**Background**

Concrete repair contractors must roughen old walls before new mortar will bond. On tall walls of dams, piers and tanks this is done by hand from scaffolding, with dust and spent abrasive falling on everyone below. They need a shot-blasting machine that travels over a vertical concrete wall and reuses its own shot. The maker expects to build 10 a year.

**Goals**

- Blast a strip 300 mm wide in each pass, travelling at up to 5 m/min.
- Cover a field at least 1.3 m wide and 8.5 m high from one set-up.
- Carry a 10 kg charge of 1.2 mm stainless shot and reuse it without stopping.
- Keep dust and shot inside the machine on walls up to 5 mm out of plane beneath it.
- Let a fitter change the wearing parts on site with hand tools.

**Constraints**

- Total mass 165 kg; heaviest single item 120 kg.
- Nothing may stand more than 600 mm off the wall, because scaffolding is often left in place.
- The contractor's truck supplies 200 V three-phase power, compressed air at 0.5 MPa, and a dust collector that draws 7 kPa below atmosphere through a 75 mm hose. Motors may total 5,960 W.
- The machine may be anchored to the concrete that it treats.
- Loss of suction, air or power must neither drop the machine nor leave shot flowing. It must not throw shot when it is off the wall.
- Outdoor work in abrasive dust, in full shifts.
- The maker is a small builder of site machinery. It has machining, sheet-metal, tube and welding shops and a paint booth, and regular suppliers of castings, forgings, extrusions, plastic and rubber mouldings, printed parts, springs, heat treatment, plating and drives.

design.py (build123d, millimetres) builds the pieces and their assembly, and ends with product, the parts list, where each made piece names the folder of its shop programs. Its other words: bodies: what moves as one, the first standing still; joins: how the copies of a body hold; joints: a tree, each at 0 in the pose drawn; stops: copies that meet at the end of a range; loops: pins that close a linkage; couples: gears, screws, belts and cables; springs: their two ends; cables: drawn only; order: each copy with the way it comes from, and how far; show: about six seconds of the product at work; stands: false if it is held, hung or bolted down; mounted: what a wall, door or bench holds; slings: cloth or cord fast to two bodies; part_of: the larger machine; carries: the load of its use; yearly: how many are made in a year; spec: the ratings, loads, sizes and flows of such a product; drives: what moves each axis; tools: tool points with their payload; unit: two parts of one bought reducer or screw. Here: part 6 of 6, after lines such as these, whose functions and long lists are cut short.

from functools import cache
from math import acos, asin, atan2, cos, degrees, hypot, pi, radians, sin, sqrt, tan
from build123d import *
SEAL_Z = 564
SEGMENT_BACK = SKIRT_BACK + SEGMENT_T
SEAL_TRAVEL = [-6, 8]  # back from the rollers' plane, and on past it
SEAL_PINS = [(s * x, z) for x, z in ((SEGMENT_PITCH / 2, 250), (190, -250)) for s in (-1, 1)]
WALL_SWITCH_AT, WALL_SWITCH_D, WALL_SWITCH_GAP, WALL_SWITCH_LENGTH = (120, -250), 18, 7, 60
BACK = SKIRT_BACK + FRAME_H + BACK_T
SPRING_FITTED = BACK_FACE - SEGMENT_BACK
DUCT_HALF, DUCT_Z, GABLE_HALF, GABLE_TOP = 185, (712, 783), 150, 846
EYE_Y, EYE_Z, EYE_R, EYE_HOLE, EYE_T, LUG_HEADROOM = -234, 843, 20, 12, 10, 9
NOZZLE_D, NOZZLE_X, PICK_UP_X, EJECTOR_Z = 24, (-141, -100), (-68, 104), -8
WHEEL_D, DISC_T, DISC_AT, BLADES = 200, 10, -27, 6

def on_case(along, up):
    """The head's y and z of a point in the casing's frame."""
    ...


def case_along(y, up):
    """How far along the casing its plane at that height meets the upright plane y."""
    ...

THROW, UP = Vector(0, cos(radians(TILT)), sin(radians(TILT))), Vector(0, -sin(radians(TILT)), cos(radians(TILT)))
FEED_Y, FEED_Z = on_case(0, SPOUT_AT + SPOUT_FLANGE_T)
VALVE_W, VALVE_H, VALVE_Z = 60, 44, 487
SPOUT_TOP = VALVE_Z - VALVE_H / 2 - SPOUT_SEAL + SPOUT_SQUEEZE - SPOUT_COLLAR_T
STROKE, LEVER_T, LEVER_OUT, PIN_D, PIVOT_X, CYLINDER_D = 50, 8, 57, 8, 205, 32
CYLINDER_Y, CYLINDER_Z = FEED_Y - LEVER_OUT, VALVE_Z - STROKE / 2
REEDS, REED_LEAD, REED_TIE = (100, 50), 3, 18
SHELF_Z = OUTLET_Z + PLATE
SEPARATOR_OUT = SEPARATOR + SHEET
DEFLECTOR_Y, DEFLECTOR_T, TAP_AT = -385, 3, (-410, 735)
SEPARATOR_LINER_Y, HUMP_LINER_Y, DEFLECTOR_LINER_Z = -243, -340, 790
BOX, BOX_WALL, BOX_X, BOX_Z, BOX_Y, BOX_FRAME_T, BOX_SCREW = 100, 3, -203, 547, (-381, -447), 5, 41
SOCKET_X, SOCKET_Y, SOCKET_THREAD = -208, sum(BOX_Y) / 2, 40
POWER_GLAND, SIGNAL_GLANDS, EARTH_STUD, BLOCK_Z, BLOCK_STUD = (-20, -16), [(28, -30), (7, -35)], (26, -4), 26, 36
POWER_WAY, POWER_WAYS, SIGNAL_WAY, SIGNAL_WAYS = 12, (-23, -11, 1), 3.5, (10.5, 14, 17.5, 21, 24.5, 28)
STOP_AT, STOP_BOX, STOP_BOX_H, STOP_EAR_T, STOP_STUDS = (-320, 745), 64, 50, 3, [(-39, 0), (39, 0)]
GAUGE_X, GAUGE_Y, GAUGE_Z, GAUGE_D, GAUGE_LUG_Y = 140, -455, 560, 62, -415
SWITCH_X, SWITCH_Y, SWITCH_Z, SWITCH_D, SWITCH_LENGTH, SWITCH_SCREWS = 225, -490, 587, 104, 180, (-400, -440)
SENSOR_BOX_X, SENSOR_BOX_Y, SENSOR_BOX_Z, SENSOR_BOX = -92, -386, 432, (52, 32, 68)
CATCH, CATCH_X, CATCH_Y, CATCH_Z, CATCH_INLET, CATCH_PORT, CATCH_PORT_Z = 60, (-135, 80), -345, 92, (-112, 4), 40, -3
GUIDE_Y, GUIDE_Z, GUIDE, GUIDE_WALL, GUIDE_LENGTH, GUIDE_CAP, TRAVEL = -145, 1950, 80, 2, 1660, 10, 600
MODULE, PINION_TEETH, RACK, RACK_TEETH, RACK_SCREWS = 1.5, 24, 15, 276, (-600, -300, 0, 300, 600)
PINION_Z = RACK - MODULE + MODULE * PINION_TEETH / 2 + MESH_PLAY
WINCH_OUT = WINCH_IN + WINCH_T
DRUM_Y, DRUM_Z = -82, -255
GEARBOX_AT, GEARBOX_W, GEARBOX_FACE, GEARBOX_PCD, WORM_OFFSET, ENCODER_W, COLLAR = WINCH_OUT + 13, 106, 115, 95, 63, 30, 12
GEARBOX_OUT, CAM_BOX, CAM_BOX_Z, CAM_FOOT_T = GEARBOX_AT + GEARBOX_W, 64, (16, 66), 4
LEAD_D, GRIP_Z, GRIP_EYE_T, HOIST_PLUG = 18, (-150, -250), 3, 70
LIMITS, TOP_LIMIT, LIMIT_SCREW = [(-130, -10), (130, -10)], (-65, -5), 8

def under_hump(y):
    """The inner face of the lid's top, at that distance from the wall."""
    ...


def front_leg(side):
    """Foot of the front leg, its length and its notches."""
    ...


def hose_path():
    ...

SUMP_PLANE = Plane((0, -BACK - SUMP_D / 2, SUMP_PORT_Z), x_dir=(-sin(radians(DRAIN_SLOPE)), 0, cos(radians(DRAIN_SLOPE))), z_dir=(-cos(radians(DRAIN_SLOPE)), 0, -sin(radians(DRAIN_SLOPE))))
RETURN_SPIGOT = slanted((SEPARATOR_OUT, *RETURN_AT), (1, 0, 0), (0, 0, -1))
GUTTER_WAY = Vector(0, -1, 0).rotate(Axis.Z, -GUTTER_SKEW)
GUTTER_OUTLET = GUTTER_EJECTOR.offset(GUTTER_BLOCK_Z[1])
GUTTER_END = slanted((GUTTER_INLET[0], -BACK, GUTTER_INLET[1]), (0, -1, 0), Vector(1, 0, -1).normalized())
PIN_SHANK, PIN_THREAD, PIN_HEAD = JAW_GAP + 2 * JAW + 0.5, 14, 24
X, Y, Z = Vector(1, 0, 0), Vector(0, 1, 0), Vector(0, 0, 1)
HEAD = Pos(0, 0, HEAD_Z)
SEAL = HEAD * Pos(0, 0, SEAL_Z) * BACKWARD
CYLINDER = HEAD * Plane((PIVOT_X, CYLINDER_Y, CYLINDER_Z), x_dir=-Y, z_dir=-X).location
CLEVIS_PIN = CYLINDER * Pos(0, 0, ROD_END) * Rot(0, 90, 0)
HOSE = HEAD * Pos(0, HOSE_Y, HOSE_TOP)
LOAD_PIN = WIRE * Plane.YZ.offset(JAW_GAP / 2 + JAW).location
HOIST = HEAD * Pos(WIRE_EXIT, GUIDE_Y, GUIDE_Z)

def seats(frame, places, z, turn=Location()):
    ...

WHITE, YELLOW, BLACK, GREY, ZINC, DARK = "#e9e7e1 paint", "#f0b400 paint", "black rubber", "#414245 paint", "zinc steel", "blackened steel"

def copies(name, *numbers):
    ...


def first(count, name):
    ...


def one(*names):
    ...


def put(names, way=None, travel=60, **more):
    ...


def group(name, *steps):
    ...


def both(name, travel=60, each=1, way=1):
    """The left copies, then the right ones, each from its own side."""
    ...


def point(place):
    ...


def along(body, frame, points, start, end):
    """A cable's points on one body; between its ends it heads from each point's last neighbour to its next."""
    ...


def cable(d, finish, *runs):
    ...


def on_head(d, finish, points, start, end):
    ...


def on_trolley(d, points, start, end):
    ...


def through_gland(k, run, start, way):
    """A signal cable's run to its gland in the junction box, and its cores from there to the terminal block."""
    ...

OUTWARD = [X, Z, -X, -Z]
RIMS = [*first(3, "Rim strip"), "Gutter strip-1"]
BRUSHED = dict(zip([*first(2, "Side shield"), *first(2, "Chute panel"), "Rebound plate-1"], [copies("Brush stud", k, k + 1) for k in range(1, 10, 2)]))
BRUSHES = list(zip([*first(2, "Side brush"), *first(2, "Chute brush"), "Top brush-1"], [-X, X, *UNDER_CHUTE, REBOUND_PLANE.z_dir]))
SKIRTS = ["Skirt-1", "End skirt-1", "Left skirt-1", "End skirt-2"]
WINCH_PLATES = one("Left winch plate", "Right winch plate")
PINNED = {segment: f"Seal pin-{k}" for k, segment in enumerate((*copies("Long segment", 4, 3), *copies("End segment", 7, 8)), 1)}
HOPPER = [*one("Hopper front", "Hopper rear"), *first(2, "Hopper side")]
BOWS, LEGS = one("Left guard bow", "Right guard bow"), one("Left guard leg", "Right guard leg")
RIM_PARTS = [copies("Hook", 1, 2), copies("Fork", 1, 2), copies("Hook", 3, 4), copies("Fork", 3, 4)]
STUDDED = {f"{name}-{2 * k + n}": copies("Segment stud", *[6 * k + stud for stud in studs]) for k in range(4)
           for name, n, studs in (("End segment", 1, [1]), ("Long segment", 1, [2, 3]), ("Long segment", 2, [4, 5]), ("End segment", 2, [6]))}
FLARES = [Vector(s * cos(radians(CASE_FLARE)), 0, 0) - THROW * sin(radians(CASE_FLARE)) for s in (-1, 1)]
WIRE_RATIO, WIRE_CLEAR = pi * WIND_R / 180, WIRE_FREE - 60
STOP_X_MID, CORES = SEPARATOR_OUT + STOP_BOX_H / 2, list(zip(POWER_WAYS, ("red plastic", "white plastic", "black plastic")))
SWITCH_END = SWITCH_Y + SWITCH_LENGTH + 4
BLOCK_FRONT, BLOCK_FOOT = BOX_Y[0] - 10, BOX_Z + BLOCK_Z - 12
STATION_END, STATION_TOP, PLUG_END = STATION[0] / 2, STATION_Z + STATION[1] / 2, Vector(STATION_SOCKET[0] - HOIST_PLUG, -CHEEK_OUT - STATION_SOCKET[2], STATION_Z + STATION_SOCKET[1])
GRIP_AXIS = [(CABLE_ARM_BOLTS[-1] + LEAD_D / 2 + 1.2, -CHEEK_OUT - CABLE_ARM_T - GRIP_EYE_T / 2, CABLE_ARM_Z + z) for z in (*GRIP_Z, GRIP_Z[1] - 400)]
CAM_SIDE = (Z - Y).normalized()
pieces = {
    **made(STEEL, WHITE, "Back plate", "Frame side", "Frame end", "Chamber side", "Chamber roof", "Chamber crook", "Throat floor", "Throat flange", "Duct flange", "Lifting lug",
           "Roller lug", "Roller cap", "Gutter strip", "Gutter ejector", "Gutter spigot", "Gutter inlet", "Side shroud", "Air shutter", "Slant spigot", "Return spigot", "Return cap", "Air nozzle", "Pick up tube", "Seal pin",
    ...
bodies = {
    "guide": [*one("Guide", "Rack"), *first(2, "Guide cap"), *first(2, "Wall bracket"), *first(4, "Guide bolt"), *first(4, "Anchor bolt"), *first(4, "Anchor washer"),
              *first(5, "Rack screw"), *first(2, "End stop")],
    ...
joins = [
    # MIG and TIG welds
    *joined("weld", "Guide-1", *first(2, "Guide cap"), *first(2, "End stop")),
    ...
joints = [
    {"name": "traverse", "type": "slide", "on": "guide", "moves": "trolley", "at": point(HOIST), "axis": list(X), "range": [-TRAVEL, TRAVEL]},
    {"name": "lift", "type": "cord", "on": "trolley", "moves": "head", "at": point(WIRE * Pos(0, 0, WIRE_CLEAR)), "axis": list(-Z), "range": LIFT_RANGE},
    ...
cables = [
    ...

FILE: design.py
    cable(4, BLACK, along("head", LOAD_PIN, [(0, 0, PIN_HEAD)], X, X),
          along("head", HEAD, [(120, EYE_Y, 828), (205, EYE_Y - 12, 822), (STOP_X_MID + 4, STOP_AT[0] + 16, 812), (STOP_X_MID, STOP_AT[0], STOP_AT[1] + STOP_BOX / 2)], X, -Z)),
    *through_gland(1, [(STOP_X_MID, STOP_AT[0], STOP_AT[1] - STOP_BOX / 2), (STOP_X_MID - 6, STOP_AT[0] + 8, 680), (185, -270, 645), (140, -252, 580), (0, -262, 530), (-110, -274, 522),
                       (-180, -306, 513)], -Z, SIGNAL_WAYS[3]),
    on_head(5, BLACK, [(WALL_SWITCH_AT[0], -SEGMENT_BACK - WALL_SWITCH_GAP - WALL_SWITCH_LENGTH - d, SEAL_Z + WALL_SWITCH_AT[1]) for d in (0, 20)]
            + [(150, -210, 322), (186, -268, 372), (178, -305, 440), (125, -350, 434), (60, -402, 414), (-66, -414, 408)], -Y, -X),
    on_head(6, "white plastic", [(SEPARATOR_OUT + 6, *TAP_AT), (SEPARATOR_OUT + 18, *TAP_AT), (242, -385, 695), (SWITCH_X + 22, -290, 660), (SWITCH_X + 20, -270, 622),
        (SWITCH_X + 20, SWITCH_END + 10, SWITCH_Z + 15), (SWITCH_X + 20, SWITCH_END, SWITCH_Z + 15)], X, -Y),
    on_head(6, "white plastic", [(SWITCH_X - 20, SWITCH_END, SWITCH_Z + 15), (SWITCH_X - 20, SWITCH_END + 10, SWITCH_Z + 15), (178, -268, 590), (150, -296, 572),
        (GAUGE_X, GAUGE_LUG_Y + 28, GAUGE_Z), (GAUGE_X, GAUGE_LUG_Y + 14, GAUGE_Z)], Y, -Y),
    on_head(5, BLACK, [(SWITCH_X, SWITCH_END, SWITCH_Z - 25), (SWITCH_X, SWITCH_END + 10, SWITCH_Z - 25), (180, -268, 545), (0, -276, 520), (-100, -300, 495), (-112, -345, 452),
        (-110, SENSOR_BOX_Y, 445)], Y, -Y),
    on_head(4, BLACK, [(-VALVE_W / 2 - 60, FEED_Y, VALVE_Z - 21), (-92, FEED_Y - 16, 446), (-103, SENSOR_BOX_Y, 436)], -Z, -Y),
    *[cable(REED_LEAD, BLACK, along("cylinder", CYLINDER, [(0, -19, z + 10), (0, -18, z + REED_TIE + 2)], -X, -X),
        along("head", HEAD, [(PIVOT_X - z - 45, CYLINDER_Y - 8 - 5 * k, 430), (0, -404 - 5 * k, 420 - 6 * k), (-66, -404 - 5 * k, 420 - 6 * k)], -X, -X))
        for k, z in enumerate(REEDS)],
    *through_gland(0, [(-118, -402, 452), (-144, -384, 458), (-146, -340, 474), (-160, -318, 503)], -X, SIGNAL_WAYS[5]),
    *[on_head(5.7, finish, [(SOCKET_X + x * 0.6 + 2, SOCKET_Y - 6, BOX_Z - BOX / 2 + 12), (BOX_X + x, BLOCK_FRONT - 18, BLOCK_FOOT - 22), (BOX_X + x, BLOCK_FRONT - 6, BLOCK_FOOT)], Z, Z)
        for x, finish in CORES],
    on_head(5.7, "green plastic", [(SOCKET_X + 12, SOCKET_Y, BOX_Z - BOX / 2 + 12), (BOX_X + 20, -408, 534), (BOX_X + EARTH_STUD[0], BOX_Y[0] - 6.5, BOX_Z + EARTH_STUD[1])], Z, Y),
    *[on_head(5, finish, [(BOX_X + POWER_GLAND[0] + x * 0.45 + 4.5, -389, 534), (BOX_X + POWER_GLAND[0] + x * 0.8 + 14, -397, 546), (BOX_X + x, BLOCK_FRONT + 1, BLOCK_FOOT)], -Y, Z)
        for x, finish in CORES],
    on_head(5, "green plastic", [(BOX_X + POWER_GLAND[0] + 3, -389, 527), (BOX_X + 4, -402, 528), (BOX_X + EARTH_STUD[0] - 6, BOX_Y[0] - 3, BOX_Z + EARTH_STUD[1])], -Y, X),
    on_head(3, "grey plastic", [(BOX_X + POWER_GLAND[0] - 3, -389, 527), (BOX_X - 8, -410, 530), (BOX_X + 8, -402, 546), (BOX_X + SIGNAL_WAYS[0], BLOCK_FRONT - 3, BLOCK_FOOT)], -Y, Z),
    on_head(5, "grey plastic", [(SOCKET_X + 6, SOCKET_Y + 8, BOX_Z - BOX / 2 + 12), (BOX_X + 14, -414, 540), (BOX_X + SIGNAL_WAYS[1], BLOCK_FRONT - 7, BLOCK_FOOT)], Z, Z),
    cable(LEAD_D, BLACK, along("trolley", HOIST, [PLUG_END, PLUG_END - X * 240], -X, -X), along("trolley", HOIST, GRIP_AXIS, -Z, -Z)),
    on_trolley(11, [(-STATION_END, -105, -102), (-150, -90, -118), (-180, -15, -150), (-180, 48, -240), (-GEARBOX_AT - GEARBOX_W / 2, DRUM_Y + WORM_OFFSET + 68, DRUM_Z - 130)], -X, -Z),
    on_trolley(6, [(-STATION_END, -114, -113), (-190, -130, -130), (-262, -145, -180), Vector(-GEARBOX_OUT - sum(CAM_BOX_Z) / 2, DRUM_Y, DRUM_Z) + CAM_SIDE * CAM_BOX / 2], -X, -CAM_SIDE),
    on_trolley(8, [(55, -100, STATION_TOP), (72, -95, 70), (84, -90, PINION_Z + 110), (44, -90, PINION_Z + 145)], Z, -X),
    on_trolley(5, [(68, -112, STATION_TOP), (92, -104, 150), (60, -92, 268), (14, -90, PINION_Z + 200)], Z, -Z),
    on_trolley(5, [(STATION_END, -100, -100), (124, -125, -140), (130, -150, -222), (WINCH_OUT + ENCODER_W / 2, DRUM_Y - 29, DRUM_Z)], X, Y),

    on_trolley(4, [(STATION_END, -112, -112), (112, -148, -165), (120, -150, -290), (WINCH_OUT + 7, DRUM_Y + TOP_LIMIT[1] - 12, DRUM_Z + TOP_LIMIT[0])], X, Y),
    *[on_trolley(4, [(s * STATION_END, -74, -86), (s * 138, -68, -96), (s * 164, 0, -104), (s * 148, 68, -78), (s * 130, 63, -28)], s * X, Z) for s in (-1, 1)],
]

order = [
    put("Guide-1"), *both("Guide cap"), put(first(2, "End stop"), Z), put("Rack-1", Z), put(first(5, "Rack screw"), -Z, 120),
    *both("Wall bracket"), *both("Guide bolt", each=2), put(first(4, "Anchor washer"), -Y), put(first(4, "Anchor bolt"), -Y, 100),
    group("drum", put("Drum shaft-1"), put("Drum flange-1", -X, 220), put("Drum barrel-1", X, 260), put("Drum flange-2", X, 120), put("Wire coil-1", in_place="wound"),
          put("Stop plate-1", -X), put(first(2, "Stop plate bolt"), -X)),
    *[group(f"trolley wheel {k}", put(f"Trolley wheel-{k}"), put([f"Wheel inner ring-{k}", f"Wheel outer ring-{k}"], -Y if k < 3 else Y)) for k in range(1, 5)],
    *[group(f"axle {k}", put(f"Trolley axle-{k}"), put(f"@trolley wheel {k}", -Y), put(f"@trolley wheel {k + 2}", Y), put(f"Axle sleeve-{k}", -Y), put(f"Axle sleeve-{k + 2}", Y))
        for k in (1, 2)],
    *[group(f"winch plate {k}", put(plate), put([f"Drum inner ring-{k}", f"Drum outer ring-{k}"], way)) for k, (plate, way) in enumerate(zip(WINCH_PLATES, (X, -X)), 1)],
    group("torque arm", put("Torque arm-1"), put("Torque bush-1", -X)),
    group("gearbox", put(one("Winch motor", "Winch output")), put("@torque arm", X), put(first(4, "Housing screw"), X)),
    group("winch", put("@drum"), put("@winch plate 1", -X, 200), put("Keeper-1", -Z), put("@winch plate 2", X, 90), *both("Keeper bolt"), put("Drum key-1", Z), put("@gearbox", -X, 180),
          put("Torque bolt-1", -X, 140), put("Set screw-2", Y, 20), put(one("Encoder", "Encoder hub"), X), put(first(2, "Encoder screw"), X), put("Set screw-3", Z, 20),
          put(one("Cam switch", "Cam switch hub"), -X), put(first(2, "Cam switch bolt"), -X), put("Limit switch-3", X), put(copies("Limit screw", 5, 6), X)),
    group("trolley", put("Rear cheek-1"), put(one("Traverse motor", "Traverse shaft"), -Y, 90), put(first(4, "Traverse screw"), Y), put("Pinion-1", Y), put("Set screw-1", Z),
          put("Hoist station-1", -Y), put(first(2, "Station screw"), Y), put("Cable arm-1", -Y), put(first(3, "Cable arm screw"), Y), put("Cable grip-1", -Y), put(first(3, "Cable arm nut"), -Y),
          put("@axle 1", Y), put("@axle 2", Y), put(first(2, "Axle washer"), -Y), put(first(2, "Axle bolt"), -Y)),
    put("@trolley", path=[[0, 0, 24], [0, -200, 0]]), put("@winch", -Z, 120), put(first(4, "Winch bolt"), -Y),
    group("front cheek", put("Front cheek-1"), put(first(2, "Limit switch"), Y), put(first(4, "Limit screw"), Y)),
    put("@front cheek", Y, 60), put(copies("Axle washer", 3, 4), Y), put(copies("Axle bolt", 3, 4), Y), put(copies("Winch bolt", 5, 6, 7, 8), Y), put("Hoist plug-1", -X, 30),

    group("sump", put("Sump-1"), put("Sump cap-1", -SUMP_PLANE.z_dir), put("Sump floor-1", SUMP_PLANE.z_dir), put("Drain spigot-1", SUMP_PLANE.z_dir)),
    *[group(f"rim {k}", put(strip), put(parts, way)) for k, (strip, parts, way) in enumerate(zip(RIMS, RIM_PARTS, OUTWARD), 1)],
    group("rim", *[step for k in range(1, 5) for step in (put(f"@rim {k}", Y if k > 1 else None), put(f"Corner tie-{k}", Y))], put("Gutter ejector-1", -Z), put("Gutter spigot-1", GUTTER_WAY)),
    group("back plate", put("Back plate-1"), put([*first(6, "Frame nut"), *first(2, "Roller cap"), *one("Shutter stud", "Gutter inlet")], -Y), put(first(4, "Shield stud"), Y)),
    *[group(f"chamber side {k}", put(f"Chamber side-{k}"), put([f"Rail bolt nut-{k}", f"Rail screw nut-{k}"], -s * X)) for k, s in ((1, -1), (2, 1))],
    group("throat flange", put("Throat flange-1"), put(first(4, "Throat nut"), THROW)),
    group("duct flange", put("Duct flange-1"), put(first(4, "Duct nut"), Y)),
    group("box back", put("Box back-1"), put([*first(2, "Block stud"), "Earth stud-1"], -Y)),
    *[group(segment.lower(), put(segment), put(studs, Y), *([put(PINNED[segment], -Y)] if segment in PINNED else [])) for segment, studs in STUDDED.items()],
    group("skirt", put(SKIRTS[::2]), put(SKIRTS[1], Z), put(SKIRTS[3], -Z)),
    group("seal", put("@rim"), put("@skirt", -Y), put(first(24, "Skirt sleeve"), -Y), *[put(f"@{segment.lower()}", -Y) for segment in STUDDED], put(first(24, "Segment nut"), Y, 80),
          put("Sweep nozzle-1", Z, 20), put("Sweep nut-1", -Z, 40), *[put(lip, Y) for lip in first(4, "Lip")],
          put(first(4, "Lip bar"), Y), *[put(copies(name, 3 * k + 1, 3 * k + 2, 3 * k + 3), s * way, 30) for name, s in (("Lip bolt", 1), ("Lip nut", -1)) for k, way in enumerate(OUTWARD)],
          put(first(4, "Corner boot"), -Y, 90), put(first(4, "Seal spring"), -Y)),
    *[group(plate.lower(), put(plate), put(studs, way)) for (plate, studs), (_, way) in zip(BRUSHED.items(), BRUSHES)],
    group("insert", put("@chute panel-1"), put("@chute panel-2", X), put("@side shield-1", Z), put("@side shield-2", Z), put("@rebound plate-1", Z), *both("Shield lug", each=2),
          *[put(lining, Z) for lining in first(2, "Chute lining")],
          *[step for k, (brush, way) in reversed(list(enumerate(BRUSHES))) for step in (put(brush, way, 20), put(copies("Brush nut", 2 * k + 1, 2 * k + 2), way, 20))]),
    group("sieve", put("Sieve-1"), put("Sieve handle-1", Z)),
    group("separator right", put("Separator right-1"), put([*first(2, "Stop box stud"), "Return spigot-1"], X)),
    group("wheel", put("Wheel disc-1"), put(first(BLADES, "Blade"), UP), put(first(2 * BLADES, "Blade screw"), -UP), put("Wheel hub-1", -UP), put(first(4, "Hub screw"), UP),
        put("Rotor dowel-1", UP)),
    group("motor", put(one("Wheel motor", "Wheel motor rotor")), put("Wheel key-1", X)),
    group("cover", put("Casing cover-1"), put("Sensor post-1", Z)),
    group("spout", put("Spout flange-1"), put("Feed spout-1", Z), put("Spout collar-1", Z)),
    group("blast unit", put("Casing floor-1"), put("Casing wall-1", UP), put("Casing top-1", UP), put("Throat flange-2", THROW), put(first(2, "Casing stud"), -THROW),
          *[put(f"Face liner-{k}", path=[list(UP * s * 12), list(THROW * 300)]) for k, s in ((1, 1), (2, 1), (3, -1), (4, -1))],
          put(first(4, "Face liner washer"), -UP), put(first(4, "Floor liner bolt"), -UP), put(copies("Face liner washer", 5, 6, 7, 8), UP), put(first(4, "Top liner bolt"), UP),
          put("Rear liner-1", THROW, 300), put(first(2, "Liner bolt"), -THROW),
          *[step for k, way in enumerate(FLARES) for step in (put(f"Side liner-{k + 1}", path=[list(-way * 30), list(THROW * 300)]), put(copies("Liner bolt", 2 * k + 3, 2 * k + 4), way))],
          put("Motor spacer-1", -UP), put("@motor", -UP, 100), put(first(4, "Motor screw"), UP, 150), put("@wheel", UP, 140), put("Feed rotor-1", UP, 80), put("Wheel screw-1", UP, 100),
          put("@cover", UP), put(first(4, "Cover bolt"), UP), put("Control cage-1", UP, 90), put("@spout", UP), put(first(2, "Cage screw"), UP), put("Apron-1", -THROW)),
    group("valve", put("Valve body-1"), put("Valve bush-1", -Y), put("Valve bush-2", Y), put("Valve spindle-1", -Y, 120), put("Butterfly seal-1", Z), put("Butterfly-1", Z),
          put(first(2, "Butterfly screw"), Z),
          put("Valve lever-1", -Y), put("Lever washer-1", -Y), put("Lever screw-1", -Y), put("Flow sensor-1", -X), put("Flow sensor screw-1", -X, 100), put("Spout seal-1", -Z)),
    group("hopper", put("Outlet plate-1"), put("Shelf stay-1", -Z), put("Gauge lug-1", Z), put("Hopper front-1", Z), put("Hopper rear-1", Z), *both("Hopper side"),
        put(first(2, "Sieve ledge"), Z)),
    group("funnel", put("Dust funnel-1"), put("Hose spigot-1", -Z)),
    group("separator", put("Separator flange-1"), put("Inlet ledge-1", -Y), put("Separator left-1", -Y), put("@separator right", -Y), put("Baffle-1", Z, 120), put("@hopper", -Z),
          put("@funnel", -Y), put("Separator back-1", -Y), put("Top bar-1", Z),
          put("Bar extension-1", X), put("Separator roof-1", Z), put("Box bracket-1", -X), put("Vacuum union-1", X), put("Small lock nut-1", path=[[-30, 0, 0], [0, 0, 120]]),
          put("Roof liner-5", path=[[0, 0, -10], [0, -130, 0], [0, 0, 80]]), put(first(2, "Separator liner bolt"), Z), put(one("Stop box", "Stop button"), X), put(first(2, "Stop box nut"), X),
          put("@valve", -Z), put(first(2, "Valve screw"), -Z),
          put(one("Air cylinder", "Piston rod", "Stroke collar"), X, 80), put("Pivot screw-1", -Y), put("Pivot nut-1", Y, 15), put("Clevis pin-1", -Y, 25), put("Pin clip-1", -Z, 30),
          put(one("Vacuum switch", "Switch cap"), -Y, 200), put(first(2, "Switch screw"), -Z, 20), put(one("Gauge", "Gauge dial", "Gauge needle"), -Y), put("Gauge union-1", Y)),
    group("lid", put("Lid hump-1"), put("Deflector-1", -Z), *both("Lid end"), put("Lid flange-1", -Z, 120), put("Roof liner-3", -Z, 70), put(copies("Roof liner bolt", 5, 6), under_hump(HUMP_LINER_Y).z_dir),
          put("Roof liner-4", path=[[0, 50, 0], [0, 0, -80]]), put(copies("Roof liner bolt", 7, 8), -Y, 40)),
    group("junction box", put("Box shell-1"), put("@box back", Y), put("Box frame-1", -Y), put("Box arm-1", -X),
          put("Terminal block-1", path=[[0, -20, 0], [0, 0, -20], [0, -80, 0]]), put(first(2, "Block nut"), -Y, 100),
          put("Earth washer-1", -Y, 100), put("Earth nut-1", -Y, 100), put("Power gland-1", Y), put("Gland nut-1", -Y, 100), put(first(2, "Signal gland"), Y),
          put(copies("Small lock nut", 2, 3), -Y, 100),
          put("Power socket-1", -Z), put("Socket nut-1", path=[[0, 0, 25], [0, -100, 0]]), put("Box gasket-1", -Y), put("Box lid-1", -Y), put(first(4, "Sealing washer"), -Y),
              put(first(4, "Box screw"), -Y)),
    *[group(f"guard side {k}", put(bow), put(leg, -front_leg(s)[0].z_dir), put(f"Guard foot-{k}", Y, 200), put([f"Guard tab-{k}", f"Leg tab-{k}"], -s * X))
        for k, (s, bow, leg) in enumerate(zip((-1, 1), BOWS, LEGS), 1)],
    group("guard", put("Guard crossbar-1"), put("@guard side 1", -X), put("@guard side 2", X), put(first(2, "Tube plug"), Y)),
    *[group(f"roller bracket {k}", put(f"Roller bracket-{k}"), put(f"Roller boss-{k}", -s * X), put([f"Roller-{k}", f"Roller sleeve-{k}"], -s * X),
        put(f"Roller washer-{k}", -s * X), put(f"Roller bolt-{k}", -s * X)) for k, s in ((1, -1), (2, 1))],
    group("catch cap", put("Catch cap-1"), put("Air nozzle-1", -X)),
    group("return cap", put("Return cap-1"), put("Pick up tube-1", X, 180)),
    group("catch box", put("Catch box-1"), put("@catch cap", -X), put("@return cap", X, 180), put("Slant spigot-1", Y), put("Drain nut-1", -Z), put(first(2, "Catch hanger"), Z),
          put(one("Hinge leaf", "Hinge wing"), Z), put("Catch flap-1", -Z), put("Drain plug-1", -Z),
          put("Flap magnet-1", -Z), put(first(2, "Flap rivet"), -Y)),  # riveted after painting, with the flap lifted
    group("head", put("@back plate"), put(first(2, "Roller lug"), Y), put(first(2, "Frame side"), Y), put(first(2, "Frame end"), Y),
          put("@sump", -Y), put("@chamber side 1", -Y), put("@chamber side 2", -Y), put("Side shroud-1", -Y),
          put("Throat floor-1", -THROW), put("Chamber crook-1", -Y), put("Chamber roof-1", Z), put("@throat flange", -THROW), put("@duct flange", -Y), put("Lifting lug-1", Z),
          put("Air shutter-1", -Y, 25), put("Shutter nut-1", -Y, 25), put("Wall switch-1", -Y, 40), put("Switch nut-1", -Y, 50), put("Switch nut-2", Y, 40),
          put("Roof liner-1", path=[list(-UP * 8), list(THROW * 260)]), put(copies("Roof liner bolt", 1, 2), UP),
          put("Roof liner-2", path=[[0, 0, -40], [0, 220, 0]]), put(copies("Roof liner bolt", 3, 4), Z),
          *[put(f"Hood liner-{k}", path=[[-s * 70, 0, 0], [0, 200, 0]]) for k, s in ((1, -1), (2, 1))], *both("Hood liner screw", each=2),
          put("@seal", Y, 130), *[put(copies(name, k, k + 1), path=[[0, -20, 0], [0, 0, way * 60]]) for name in ("Seal washer", "Seal bolt") for k, way in ((1, 1), (3, -1))],
          put(first(2, "Side clamp"), Y), put(first(6, "Side clamp bolt"), -Y, 160), put(first(2, "End clamp"), Y), put(first(6, "End clamp bolt"), Y),
          put([*copies("Roller", 3, 4), *copies("Roller sleeve", 3, 4)], Y, 120), *both("Roller screw", way=-1),
          put("@insert", Y, 130), put(first(4, "Shield nut"), Y, 130),
          # To change blades, rotor or cage, the separator stays on: the valve comes off by its clevis pin and two screws, then spout, cage and cover, and the disc by its four screws.
          put("@blast unit", -THROW, 150), put(first(4, "Throat washer"), -THROW), put(first(4, "Throat bolt"), -THROW), put("Duct gasket-1", -Y, 100),
          put("@separator", path=[[0, -1, 6], [0, -200, 0]]), *[put(copies("Duct bolt", k, k + 1), path=[[0, -30, 0], [s * 90, 0, 0]]) for k, s in ((1, -1), (3, 1))],
          put("Stay shim-1", -THROW), put("Stay washer-1", UP, 25), put("Stay bolt-1", UP, 25),
          put("Sensor box-1", -Y), put(first(2, "Sensor box screw"), -Y), put("Tube clamp-1", path=[[0, 0, 3], [0, -60, 0]]), put("@sieve", path=[[0, -38, 70], [0, 0, 190]]),
          put("Lid gasket-1", Z), put("@lid", Z, 150), put(first(4, "Lid bolt"), Z),
          put("@junction box", -X, 130), put(first(2, "Arm bolt"), -X), put(first(2, "Arm nut"), X, 25),
          put("@guard", -Z, 200), *both("Rail spacer"), *both("Side rail"), *both("Rail washer"), *both("Rail bolt"), *both("Rail screw"), put("@roller bracket 1", Y, 120),
          put("@roller bracket 2", Y, 120), *both("Bracket washer", each=2), *both("Bracket bolt"), *both("Leg bolt"), *both("Bracket nut", 16, way=-1),
          *both("Leg nut", 14, way=-1),
          put("@catch box", -THROW, 150), put(first(2, "Hanger bolt"), -THROW, 150),
          # The hoses are pushed onto their spigots with the clips slack on them
          put("Drain hose-1", in_place="threaded"), put(first(2, "Drain clamp"), in_place="opened"),
          put("Return hose-1", in_place="threaded"), put(first(2, "Return clamp"), in_place="opened"),
          put("Gutter hose-1", in_place="threaded"), put(first(2, "Gutter clamp"), in_place="opened"), put("Twine-1", in_place="tied"),
          put("Strap-1", in_place="tied"), put(first(2, "Cable tie"), in_place="tied"),
          put(one("Dust hose", "Hose coupling"), -Z, 100), put(first(2, "Hose clamp"), in_place="opened"), put("Lanyard-1", in_place="tied"),
          put(one("Power plug", "Plug boot", "Cable sleeve", "Cap chain", "Socket cap"), -Z, 20), put("Lashing-1", in_place="tied"),
          put([*first(2, "Air coupler"), *first(2, "Tube union")], -Y),
          # The fork comes swaged onto the wire, and is pinned to the lug on site
          put("Rope fork-1", Z), put("Rope bolt-1", X), put("Rope nut-1", -X)),
    put("@head", -Y, 300),
]

taken = {copy for members in bodies.values() for copy in members}
bodies["head"] = [copy for copy in sorted({c for step in order for s in step.get("steps", [step]) for c in s["put"]}) if copy not in taken and not copy.startswith("@")]

product = {
    "name": "Wall-travelling recirculating shot-blast robot",
    "yearly": 10,
    "pieces": pieces,
    "bodies": bodies,
    "joins": joins,
    "joints": joints,
    "stops": [{"joint": "traverse", "at": s * TRAVEL, "between": ["Rear cheek-1", f"End stop-{k}"]}
        for k, s in ((1, -1), (2, 1))] + [{"joint": "flap", "at": 0, "between": ["Flap magnet-1", "Catch box-1"]}]
        + [{"joint": "seal", "at": end, "between": [stop, "Back plate-1"]} for end, stop in zip(SEAL_TRAVEL, one("Seal pin", "Seal washer"))],
    "springs": [{"copy": f"Seal spring-{k}", "from": ["seal", point(at)], "to": ["head", point(at * Pos(0, 0, SPRING_FITTED))]} for k, at in enumerate(seats(SEAL, SEAL_PINS, SEGMENT_BACK), 1)],
    "slings": [[rubber, "head", "seal"] for rubber in (*SKIRTS, "Gutter hose-1")],
    "loops": [{"between": ["rod", "butterfly"], "at": point(CLEVIS_PIN), "axis": list(Y)}],
    "couples": [
        {"follows": "lift", "drive": "drum", "ratio": WIRE_RATIO, "drum": "Wire coil-1"},
        {"follows": "pinion", "drive": "traverse", "ratio": 360 / (pi * MODULE * PINION_TEETH), "between": ["Pinion-1", "Rack-1"], "unit": True},
    ],
    "drives": [
        # The pinion, of 18 mm radius, gives 9 N m at 28 rpm.
        {"joint": "traverse", "by": one("Traverse motor", "Traverse shaft"), "rated": 490, "peak": 900, "speed": 53, "brake": True},
        # The drum turns at 12 rpm: 2,200 N and 5.9 m/min in the wire, which carries up to 2,100 N with shot, hose, cable and the seal's drag.
        {"joint": "drum", "by": one("Winch motor", "Winch output"), "rated": 173, "peak": 260, "speed": 73, "brake": True},
        {"joint": "blast wheel", "by": one("Wheel motor", "Wheel motor rotor"), "rated": 9.7, "peak": 15, "speed": 32400},
        {"joint": "shot valve", "by": one("Air cylinder", "Piston rod"), "rated": 2.4, "peak": 3.6, "speed": 300},
    ],
    # Where the stream meets the wall; the load is the charge of shot, which lies in the hopper
    "tools": [{"on": "Back plate-1", "at": point(HEAD * Pos(0, *on_case(case_along(0, 0), 0))), "payload_kg": 10}],
    "cables": cables,
    "order": order,
    "show": [
        {"move": {"traverse": 300}, "seconds": 1},
        {"move": {"drum": -400 / WIRE_RATIO}, "seconds": 1},
        {"move": {"blast wheel": 360}, "seconds": 0.5},
        {"move": {"blast wheel": 1080, "shot valve": 90}, "seconds": 0.5, "steady": True},
        {"move": {"blast wheel": 3240, "drum": 0}, "seconds": 1.5, "steady": True},
        {"move": {"blast wheel": 5400, "drum": -400 / WIRE_RATIO}, "seconds": 1.5, "steady": True},
        {"move": {"blast wheel": 5760, "shot valve": 0}, "seconds": 0.5},
    ],
    "stands": False,
    "mounted": [*first(2, "Wall bracket"), *first(4, "Anchor bolt")],
    "part_of": "wall blasting plant, anchored to the concrete that it treats",
    "carries": [{"on": HOPPER, "newtons": 100}, {"on": ["Hose spigot-1"], "newtons": 130}],  # the charge of shot, and 9 m of hose
    "spec": {
        "grams": 165000,
        "volts": 200,
        "watts": 5960,
        # 7 kPa of vacuum presses the rollers onto the wall, the right ones like the left.
        "loads": [{"on": f"Roller-{k}", "newtons": newtons, "way": list(-Y)} for k, newtons in ((1, 260), (3, 760))],
        # The air is 0.07 bar below the atmosphere, not above it, and its narrowest way is the slot over the baffle, 384 long
        "flows": [
            {"of": "air", "bar": 0.07, "in": point(HEAD * Pos(0, -BACK - 10, DUCT_Z[0])), "out": point(HOSE * Pos(hose_path() @ 1)), "bore": 25},
            {"of": "air", "bar": 0.07, "in": point(HEAD * Pos(NOZZLE_X[0] + 5, CATCH_Y, CATCH_Z + EJECTOR_Z)), "out": point(HEAD * RETURN_SPIGOT.offset(10).location), "bore": 16},
            {"of": "air", "bar": 0.07, "in": point(HEAD * GUTTER_OUTLET.offset(5).location), "out": point(HEAD * GUTTER_END.offset(10).location), "bore": 10},
            {"of": "shot", "bar": 0, "in": point(HEAD * Pos(0, FEED_Y, SHELF_Z)), "out": point(HEAD * Pos(0, FEED_Y, SPOUT_TOP - 10)), "open": {"shot valve": 90},
                "shut": {"shot valve": 0}, "bore": 12},
        ],
    },
}
